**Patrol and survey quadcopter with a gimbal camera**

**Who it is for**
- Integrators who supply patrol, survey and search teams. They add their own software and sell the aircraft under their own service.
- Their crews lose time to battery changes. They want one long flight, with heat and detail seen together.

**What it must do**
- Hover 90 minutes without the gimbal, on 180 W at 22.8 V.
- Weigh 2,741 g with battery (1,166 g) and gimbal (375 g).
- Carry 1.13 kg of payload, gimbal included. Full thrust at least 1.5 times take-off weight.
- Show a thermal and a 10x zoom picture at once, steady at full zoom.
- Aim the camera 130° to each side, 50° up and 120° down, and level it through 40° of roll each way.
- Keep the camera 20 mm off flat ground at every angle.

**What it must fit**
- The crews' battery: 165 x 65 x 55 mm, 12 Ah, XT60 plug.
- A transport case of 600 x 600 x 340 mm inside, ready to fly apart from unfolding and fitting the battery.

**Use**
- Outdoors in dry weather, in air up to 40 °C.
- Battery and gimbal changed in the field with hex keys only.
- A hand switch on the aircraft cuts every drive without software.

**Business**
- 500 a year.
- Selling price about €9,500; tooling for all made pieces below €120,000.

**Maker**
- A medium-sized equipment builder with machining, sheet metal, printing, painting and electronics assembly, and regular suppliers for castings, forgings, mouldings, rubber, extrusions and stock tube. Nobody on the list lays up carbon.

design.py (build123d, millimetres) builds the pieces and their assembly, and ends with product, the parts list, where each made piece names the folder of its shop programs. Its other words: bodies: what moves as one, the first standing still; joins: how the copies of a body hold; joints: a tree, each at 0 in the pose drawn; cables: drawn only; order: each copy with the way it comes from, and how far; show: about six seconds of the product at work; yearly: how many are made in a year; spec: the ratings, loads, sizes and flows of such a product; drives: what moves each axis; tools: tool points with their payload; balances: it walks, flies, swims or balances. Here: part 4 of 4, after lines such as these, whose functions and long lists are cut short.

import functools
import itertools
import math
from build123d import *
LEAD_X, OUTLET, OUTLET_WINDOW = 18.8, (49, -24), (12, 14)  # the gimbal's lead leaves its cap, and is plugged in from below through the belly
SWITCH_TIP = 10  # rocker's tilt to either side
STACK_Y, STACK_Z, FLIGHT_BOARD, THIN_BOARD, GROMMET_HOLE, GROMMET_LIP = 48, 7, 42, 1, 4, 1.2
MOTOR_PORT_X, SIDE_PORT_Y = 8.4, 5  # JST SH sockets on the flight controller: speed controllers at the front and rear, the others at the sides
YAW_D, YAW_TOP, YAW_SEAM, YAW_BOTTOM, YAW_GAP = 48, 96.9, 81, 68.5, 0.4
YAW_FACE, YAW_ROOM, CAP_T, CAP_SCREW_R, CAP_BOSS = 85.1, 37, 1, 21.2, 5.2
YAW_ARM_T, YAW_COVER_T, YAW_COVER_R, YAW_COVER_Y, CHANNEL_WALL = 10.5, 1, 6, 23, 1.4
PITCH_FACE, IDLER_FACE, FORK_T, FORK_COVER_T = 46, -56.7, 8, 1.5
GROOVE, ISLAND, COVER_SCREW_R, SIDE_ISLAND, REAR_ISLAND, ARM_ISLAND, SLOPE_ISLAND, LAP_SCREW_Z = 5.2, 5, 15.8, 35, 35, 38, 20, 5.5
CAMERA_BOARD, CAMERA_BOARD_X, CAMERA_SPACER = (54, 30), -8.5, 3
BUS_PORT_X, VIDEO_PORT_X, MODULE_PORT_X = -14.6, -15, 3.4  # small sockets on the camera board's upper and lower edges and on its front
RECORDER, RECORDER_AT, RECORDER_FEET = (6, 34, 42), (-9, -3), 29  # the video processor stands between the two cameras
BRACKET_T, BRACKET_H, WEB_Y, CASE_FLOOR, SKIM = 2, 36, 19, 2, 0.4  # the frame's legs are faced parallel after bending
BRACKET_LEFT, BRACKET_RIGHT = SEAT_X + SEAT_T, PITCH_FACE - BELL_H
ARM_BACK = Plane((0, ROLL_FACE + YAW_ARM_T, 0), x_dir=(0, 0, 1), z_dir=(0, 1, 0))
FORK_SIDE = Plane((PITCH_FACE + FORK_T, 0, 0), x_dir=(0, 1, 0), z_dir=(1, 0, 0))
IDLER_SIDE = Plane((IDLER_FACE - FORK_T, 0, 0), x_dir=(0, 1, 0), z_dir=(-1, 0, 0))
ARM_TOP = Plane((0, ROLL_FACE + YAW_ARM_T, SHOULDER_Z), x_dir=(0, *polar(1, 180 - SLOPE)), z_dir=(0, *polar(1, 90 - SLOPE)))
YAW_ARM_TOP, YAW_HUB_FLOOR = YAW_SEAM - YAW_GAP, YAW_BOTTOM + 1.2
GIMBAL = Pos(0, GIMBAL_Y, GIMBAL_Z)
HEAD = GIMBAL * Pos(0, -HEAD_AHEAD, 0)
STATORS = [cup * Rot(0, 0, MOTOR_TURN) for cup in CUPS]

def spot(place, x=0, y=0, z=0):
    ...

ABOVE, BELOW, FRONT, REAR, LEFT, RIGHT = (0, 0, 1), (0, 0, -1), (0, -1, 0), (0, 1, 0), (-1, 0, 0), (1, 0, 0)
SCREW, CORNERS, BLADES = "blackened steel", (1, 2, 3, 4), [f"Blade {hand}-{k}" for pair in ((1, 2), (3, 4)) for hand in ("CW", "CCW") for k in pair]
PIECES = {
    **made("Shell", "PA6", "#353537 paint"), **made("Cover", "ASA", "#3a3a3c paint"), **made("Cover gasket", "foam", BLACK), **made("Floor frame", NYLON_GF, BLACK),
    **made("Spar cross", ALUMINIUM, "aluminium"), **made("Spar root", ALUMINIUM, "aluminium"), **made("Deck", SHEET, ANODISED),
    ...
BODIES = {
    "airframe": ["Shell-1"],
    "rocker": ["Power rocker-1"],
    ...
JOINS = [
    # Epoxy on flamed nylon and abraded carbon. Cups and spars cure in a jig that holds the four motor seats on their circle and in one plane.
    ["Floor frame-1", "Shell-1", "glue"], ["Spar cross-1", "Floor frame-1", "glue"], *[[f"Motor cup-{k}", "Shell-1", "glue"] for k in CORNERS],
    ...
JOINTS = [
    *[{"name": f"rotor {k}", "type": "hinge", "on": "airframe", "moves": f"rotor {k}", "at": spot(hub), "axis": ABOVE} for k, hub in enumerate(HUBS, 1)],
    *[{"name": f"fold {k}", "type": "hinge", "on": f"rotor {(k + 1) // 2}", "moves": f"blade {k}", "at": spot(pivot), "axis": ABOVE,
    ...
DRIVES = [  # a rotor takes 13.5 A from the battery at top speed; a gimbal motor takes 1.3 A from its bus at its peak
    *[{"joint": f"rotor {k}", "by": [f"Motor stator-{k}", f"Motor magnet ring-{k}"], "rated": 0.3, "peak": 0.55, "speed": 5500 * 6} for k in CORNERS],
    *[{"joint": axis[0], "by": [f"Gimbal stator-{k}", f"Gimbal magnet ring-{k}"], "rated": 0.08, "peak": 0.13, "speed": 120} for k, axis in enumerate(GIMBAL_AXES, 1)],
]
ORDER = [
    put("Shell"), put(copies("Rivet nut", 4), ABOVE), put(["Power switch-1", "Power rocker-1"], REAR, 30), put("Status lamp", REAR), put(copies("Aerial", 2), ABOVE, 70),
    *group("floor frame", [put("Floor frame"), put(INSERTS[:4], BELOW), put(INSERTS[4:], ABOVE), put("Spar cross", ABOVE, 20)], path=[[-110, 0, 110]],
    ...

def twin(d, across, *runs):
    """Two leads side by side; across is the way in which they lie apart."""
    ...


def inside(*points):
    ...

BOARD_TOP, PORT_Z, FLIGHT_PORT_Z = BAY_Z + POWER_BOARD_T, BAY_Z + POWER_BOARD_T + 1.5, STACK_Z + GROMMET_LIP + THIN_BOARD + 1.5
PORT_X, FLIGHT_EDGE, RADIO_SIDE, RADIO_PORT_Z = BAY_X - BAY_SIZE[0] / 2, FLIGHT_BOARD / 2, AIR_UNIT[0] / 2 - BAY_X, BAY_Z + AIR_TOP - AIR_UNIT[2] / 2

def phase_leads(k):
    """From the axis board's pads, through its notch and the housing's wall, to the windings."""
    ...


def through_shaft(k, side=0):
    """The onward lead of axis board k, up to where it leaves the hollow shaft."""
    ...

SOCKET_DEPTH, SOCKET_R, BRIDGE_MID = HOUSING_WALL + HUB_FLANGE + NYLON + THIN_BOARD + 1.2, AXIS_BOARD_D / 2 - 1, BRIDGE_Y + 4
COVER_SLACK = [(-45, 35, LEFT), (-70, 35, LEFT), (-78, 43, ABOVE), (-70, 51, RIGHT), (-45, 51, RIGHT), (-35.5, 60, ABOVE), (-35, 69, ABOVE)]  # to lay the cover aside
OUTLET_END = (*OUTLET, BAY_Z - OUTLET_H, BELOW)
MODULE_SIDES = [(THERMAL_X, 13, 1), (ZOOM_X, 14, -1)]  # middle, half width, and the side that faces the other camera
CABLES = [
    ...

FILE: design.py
    *twin(1.2, (0.7, 0.7, 0), inside((-FLIGHT_EDGE, STACK_Y + SIDE_PORT_Y, FLIGHT_PORT_Z, LEFT), (-30, 57, 11), (-36, 58.5, 18, ABOVE), (-36, 58, 37, ABOVE), (-37, 45, 46, FRONT), (-38, 16, 38),
                                     *[(x, 9, z, way) for x, z, way in COVER_SLACK], (-28, 8, 79), (-17, 6, 83.5), (-9, 5, 86.5))),
    *twin(1.1, REAR, inside(OUTLET_END), ("airframe", GIMBAL, [(44, 29, 92.6), (27, 12.5, 96.5), (19.6, 4, 101.4), (LEAD_X, 0, YAW_TOP + 1, BELOW), (LEAD_X, 0, YAW_TOP - CAP_T, BELOW),
                                                              (SOCKET_R, 0, YAW_FACE + SOCKET_DEPTH, LEFT)])),
    *[lead for k in (1, 2, 3) for lead in phase_leads(k)],
    *twin(0.9, RIGHT, *through_shaft(1), ("yaw arm", GIMBAL, [(0, 4.5, YAW_HUB_FLOOR + 0.9, REAR), (0, 20, YAW_HUB_FLOOR + 1.5, REAR)]),
          ("yaw arm", GIMBAL * ARM_TOP.location, [(SLOPE_ISLAND, 5, -5, LEFT)]), ("yaw arm", GIMBAL * ARM_BACK.location, [(ARM_ISLAND, -5, -4, LEFT), (SOCKET_R, 0, SOCKET_DEPTH - YAW_ARM_T, LEFT)])),
    *twin(0.9, ABOVE, *through_shaft(2, 0.7), ("fork", HEAD, [(6, BRIDGE_MID - 1, 0, RIGHT), (20, BRIDGE_MID, 0, RIGHT), (REAR_ISLAND, BRIDGE_MID, 4.5, RIGHT), (46, BRIDGE_MID, 4.5, RIGHT)]),
          ("fork", HEAD * FORK_SIDE.location, [(47, 4.5, -3, LEFT), (SIDE_ISLAND, 4.5, -3, LEFT), (SOCKET_R, 0, SOCKET_DEPTH - FORK_T, LEFT)])),
    *twin(0.9, ABOVE, *through_shaft(2, -0.7), ("fork", HEAD, [(-6, BRIDGE_MID - 1, 0, LEFT), (-20, BRIDGE_MID, 0, LEFT), (-REAR_ISLAND, BRIDGE_MID, 4.5, LEFT), (-49, BRIDGE_MID, 0, LEFT),
                                                                (-57, BRIDGE_MID, 0, LEFT)]),
          ("fork", HEAD * IDLER_SIDE.location, [(48, 0, -3, LEFT), (SIDE_ISLAND, 4.5, -3, LEFT), (5, 0, -1.5, LEFT), (0, 0, -6.5, BELOW)]),
          ("camera", HEAD, [(BRACKET_LEFT + BRACKET_T, 0, 0, RIGHT), (-46.4, 3.5, 2.5), (-46.5, 8, 13), (-37, 13, 18.5), (-29, 20, 20), (-25, 25.5, 18.5),
                              (CAMERA_BOARD_X + BUS_PORT_X, 26, CAMERA_BOARD[1] / 2, BELOW)])),
    *[lead for x, half, side in MODULE_SIDES for lead in twin(1.1, ABOVE, ("camera", HEAD, [(x + side * half, 11, 0, (side, 0, 0)), (CAMERA_BOARD_X - MODULE_PORT_X * side, WEB_Y + 1.5, 0, REAR)]))],
    *[lead for x, half, side in MODULE_SIDES for lead in twin(0.9, ABOVE, ("camera", HEAD, [(x + side * half, 0, 6), (CAMERA_BOARD_X - side * RECORDER[0] / 2, 0, 6)]))],
    *twin(1.1, (0.7, 0.7, 0), ("camera", HEAD, [(CAMERA_BOARD_X + VIDEO_PORT_X, 26.5, -CAMERA_BOARD[1] / 2, BELOW), (CAMERA_BOARD_X + VIDEO_PORT_X, 21, -20.5, FRONT), (-20, 9, -20.5),
                                                (CAMERA_BOARD_X - RECORDER[0] / 2, 3, -20.5, RIGHT)])),
]


def scene(turns, seconds, **gimbal):
    return {"move": {**{f"rotor {k}": 360 * turns * (-1) ** k for k in CORNERS}, **gimbal}, "seconds": seconds, "steady": True}


product = {
    "name": "Long-endurance quadcopter with a three-axis thermal and zoom gimbal",
    "yearly": 500,
    "pieces": PIECES,
    "bodies": BODIES,
    "joins": JOINS,
    "joints": JOINTS,
    "drives": DRIVES,
    "tools": [{"on": "Upper damper plate-1", "at": spot(GIMBAL), "payload_kg": 1.13}],
    "balances": True,
    # Rails. Battery: 22.8 V, 14 A in hover with the gimbal and 54 A at top speed, by XT60 to the power board, its 0.25 milliohm shunt and three MOSFETs in the return.
    # The rocker in the tail, between the rotors' discs, is the stop: it shuts these MOSFETs at once, with no software, and so cuts every drive. It turns them on slowly, without a spark.
    # The battery is plugged in and the cover screwed down with it off. The pack's own protection guards the rotors' feed, which has no fuse that could stop them in flight.
    # 22.8 V: four XT30 pairs of 18 AWG through the arms to the 40 A speed controllers, each with three phase leads to its motor and a signal lead from the flight controller.
    # 5 V 1 A, with its own converter and a 1 A fuse: flight controller with the shunt's reading, its buzzer and the tail's lamp, and from it the satellite receiver.
    # With the battery out, USB gives these their 5 V. Each of the two sources comes in by its own diode, so neither feeds the other.
    # 12 V 1 A, with its own converter and a 1 A fuse on each side: air unit and its fan, with two coaxial leads to the aerials.
    # 12 V 5 A, with its own converter, which shuts itself off when hot, and a fuse on each side: the gimbal, by a plug in the belly. It takes 0.8 A, and 4.4 A for moments with all three motors at their peak.
    # Its lead also carries the commands, and a twisted pair of single-pair Ethernet takes the video to the air unit.
    # Each axis board makes its own 3.3 V, reads its encoder magnet, drives its motor by three leads, and passes the bus on through the hollow shaft: yaw to roll, roll to pitch and camera.
    # The camera board carries the gyro, and makes 5 V 1 A for the thermal core, the zoom block and the video processor. Soldered leads are clipped flush.
    "cables": CABLES,
    "order": ORDER,
    "show": [{"move": {"power": 2 * SWITCH_TIP}, "seconds": 0.3}, scene(3, 1.2, pitch=45), scene(6, 1.2, yaw=-100, pitch=20), scene(11, 2, yaw=100, roll=30, pitch=-20),
             scene(14, 1.2, yaw=20, roll=-30, pitch=90), scene(16, 0.8, yaw=0, roll=0, pitch=0)],
    # In nylon, this build takes about 230 W for 70 minutes without the gimbal, and 320 W for 50 minutes with it
    "spec": {"loads": [{"on": f"Motor base-{k}", "newtons": 17.2, "way": ABOVE, "at": spot(stator)} for k, stator in enumerate(STATORS, 1)],  # rated thrust
             "grams": 1200 + 1166 + 375, "volts": 22.8, "watts": 180, "run_hours": 1.5},  # mass of aircraft, battery and gimbal
}
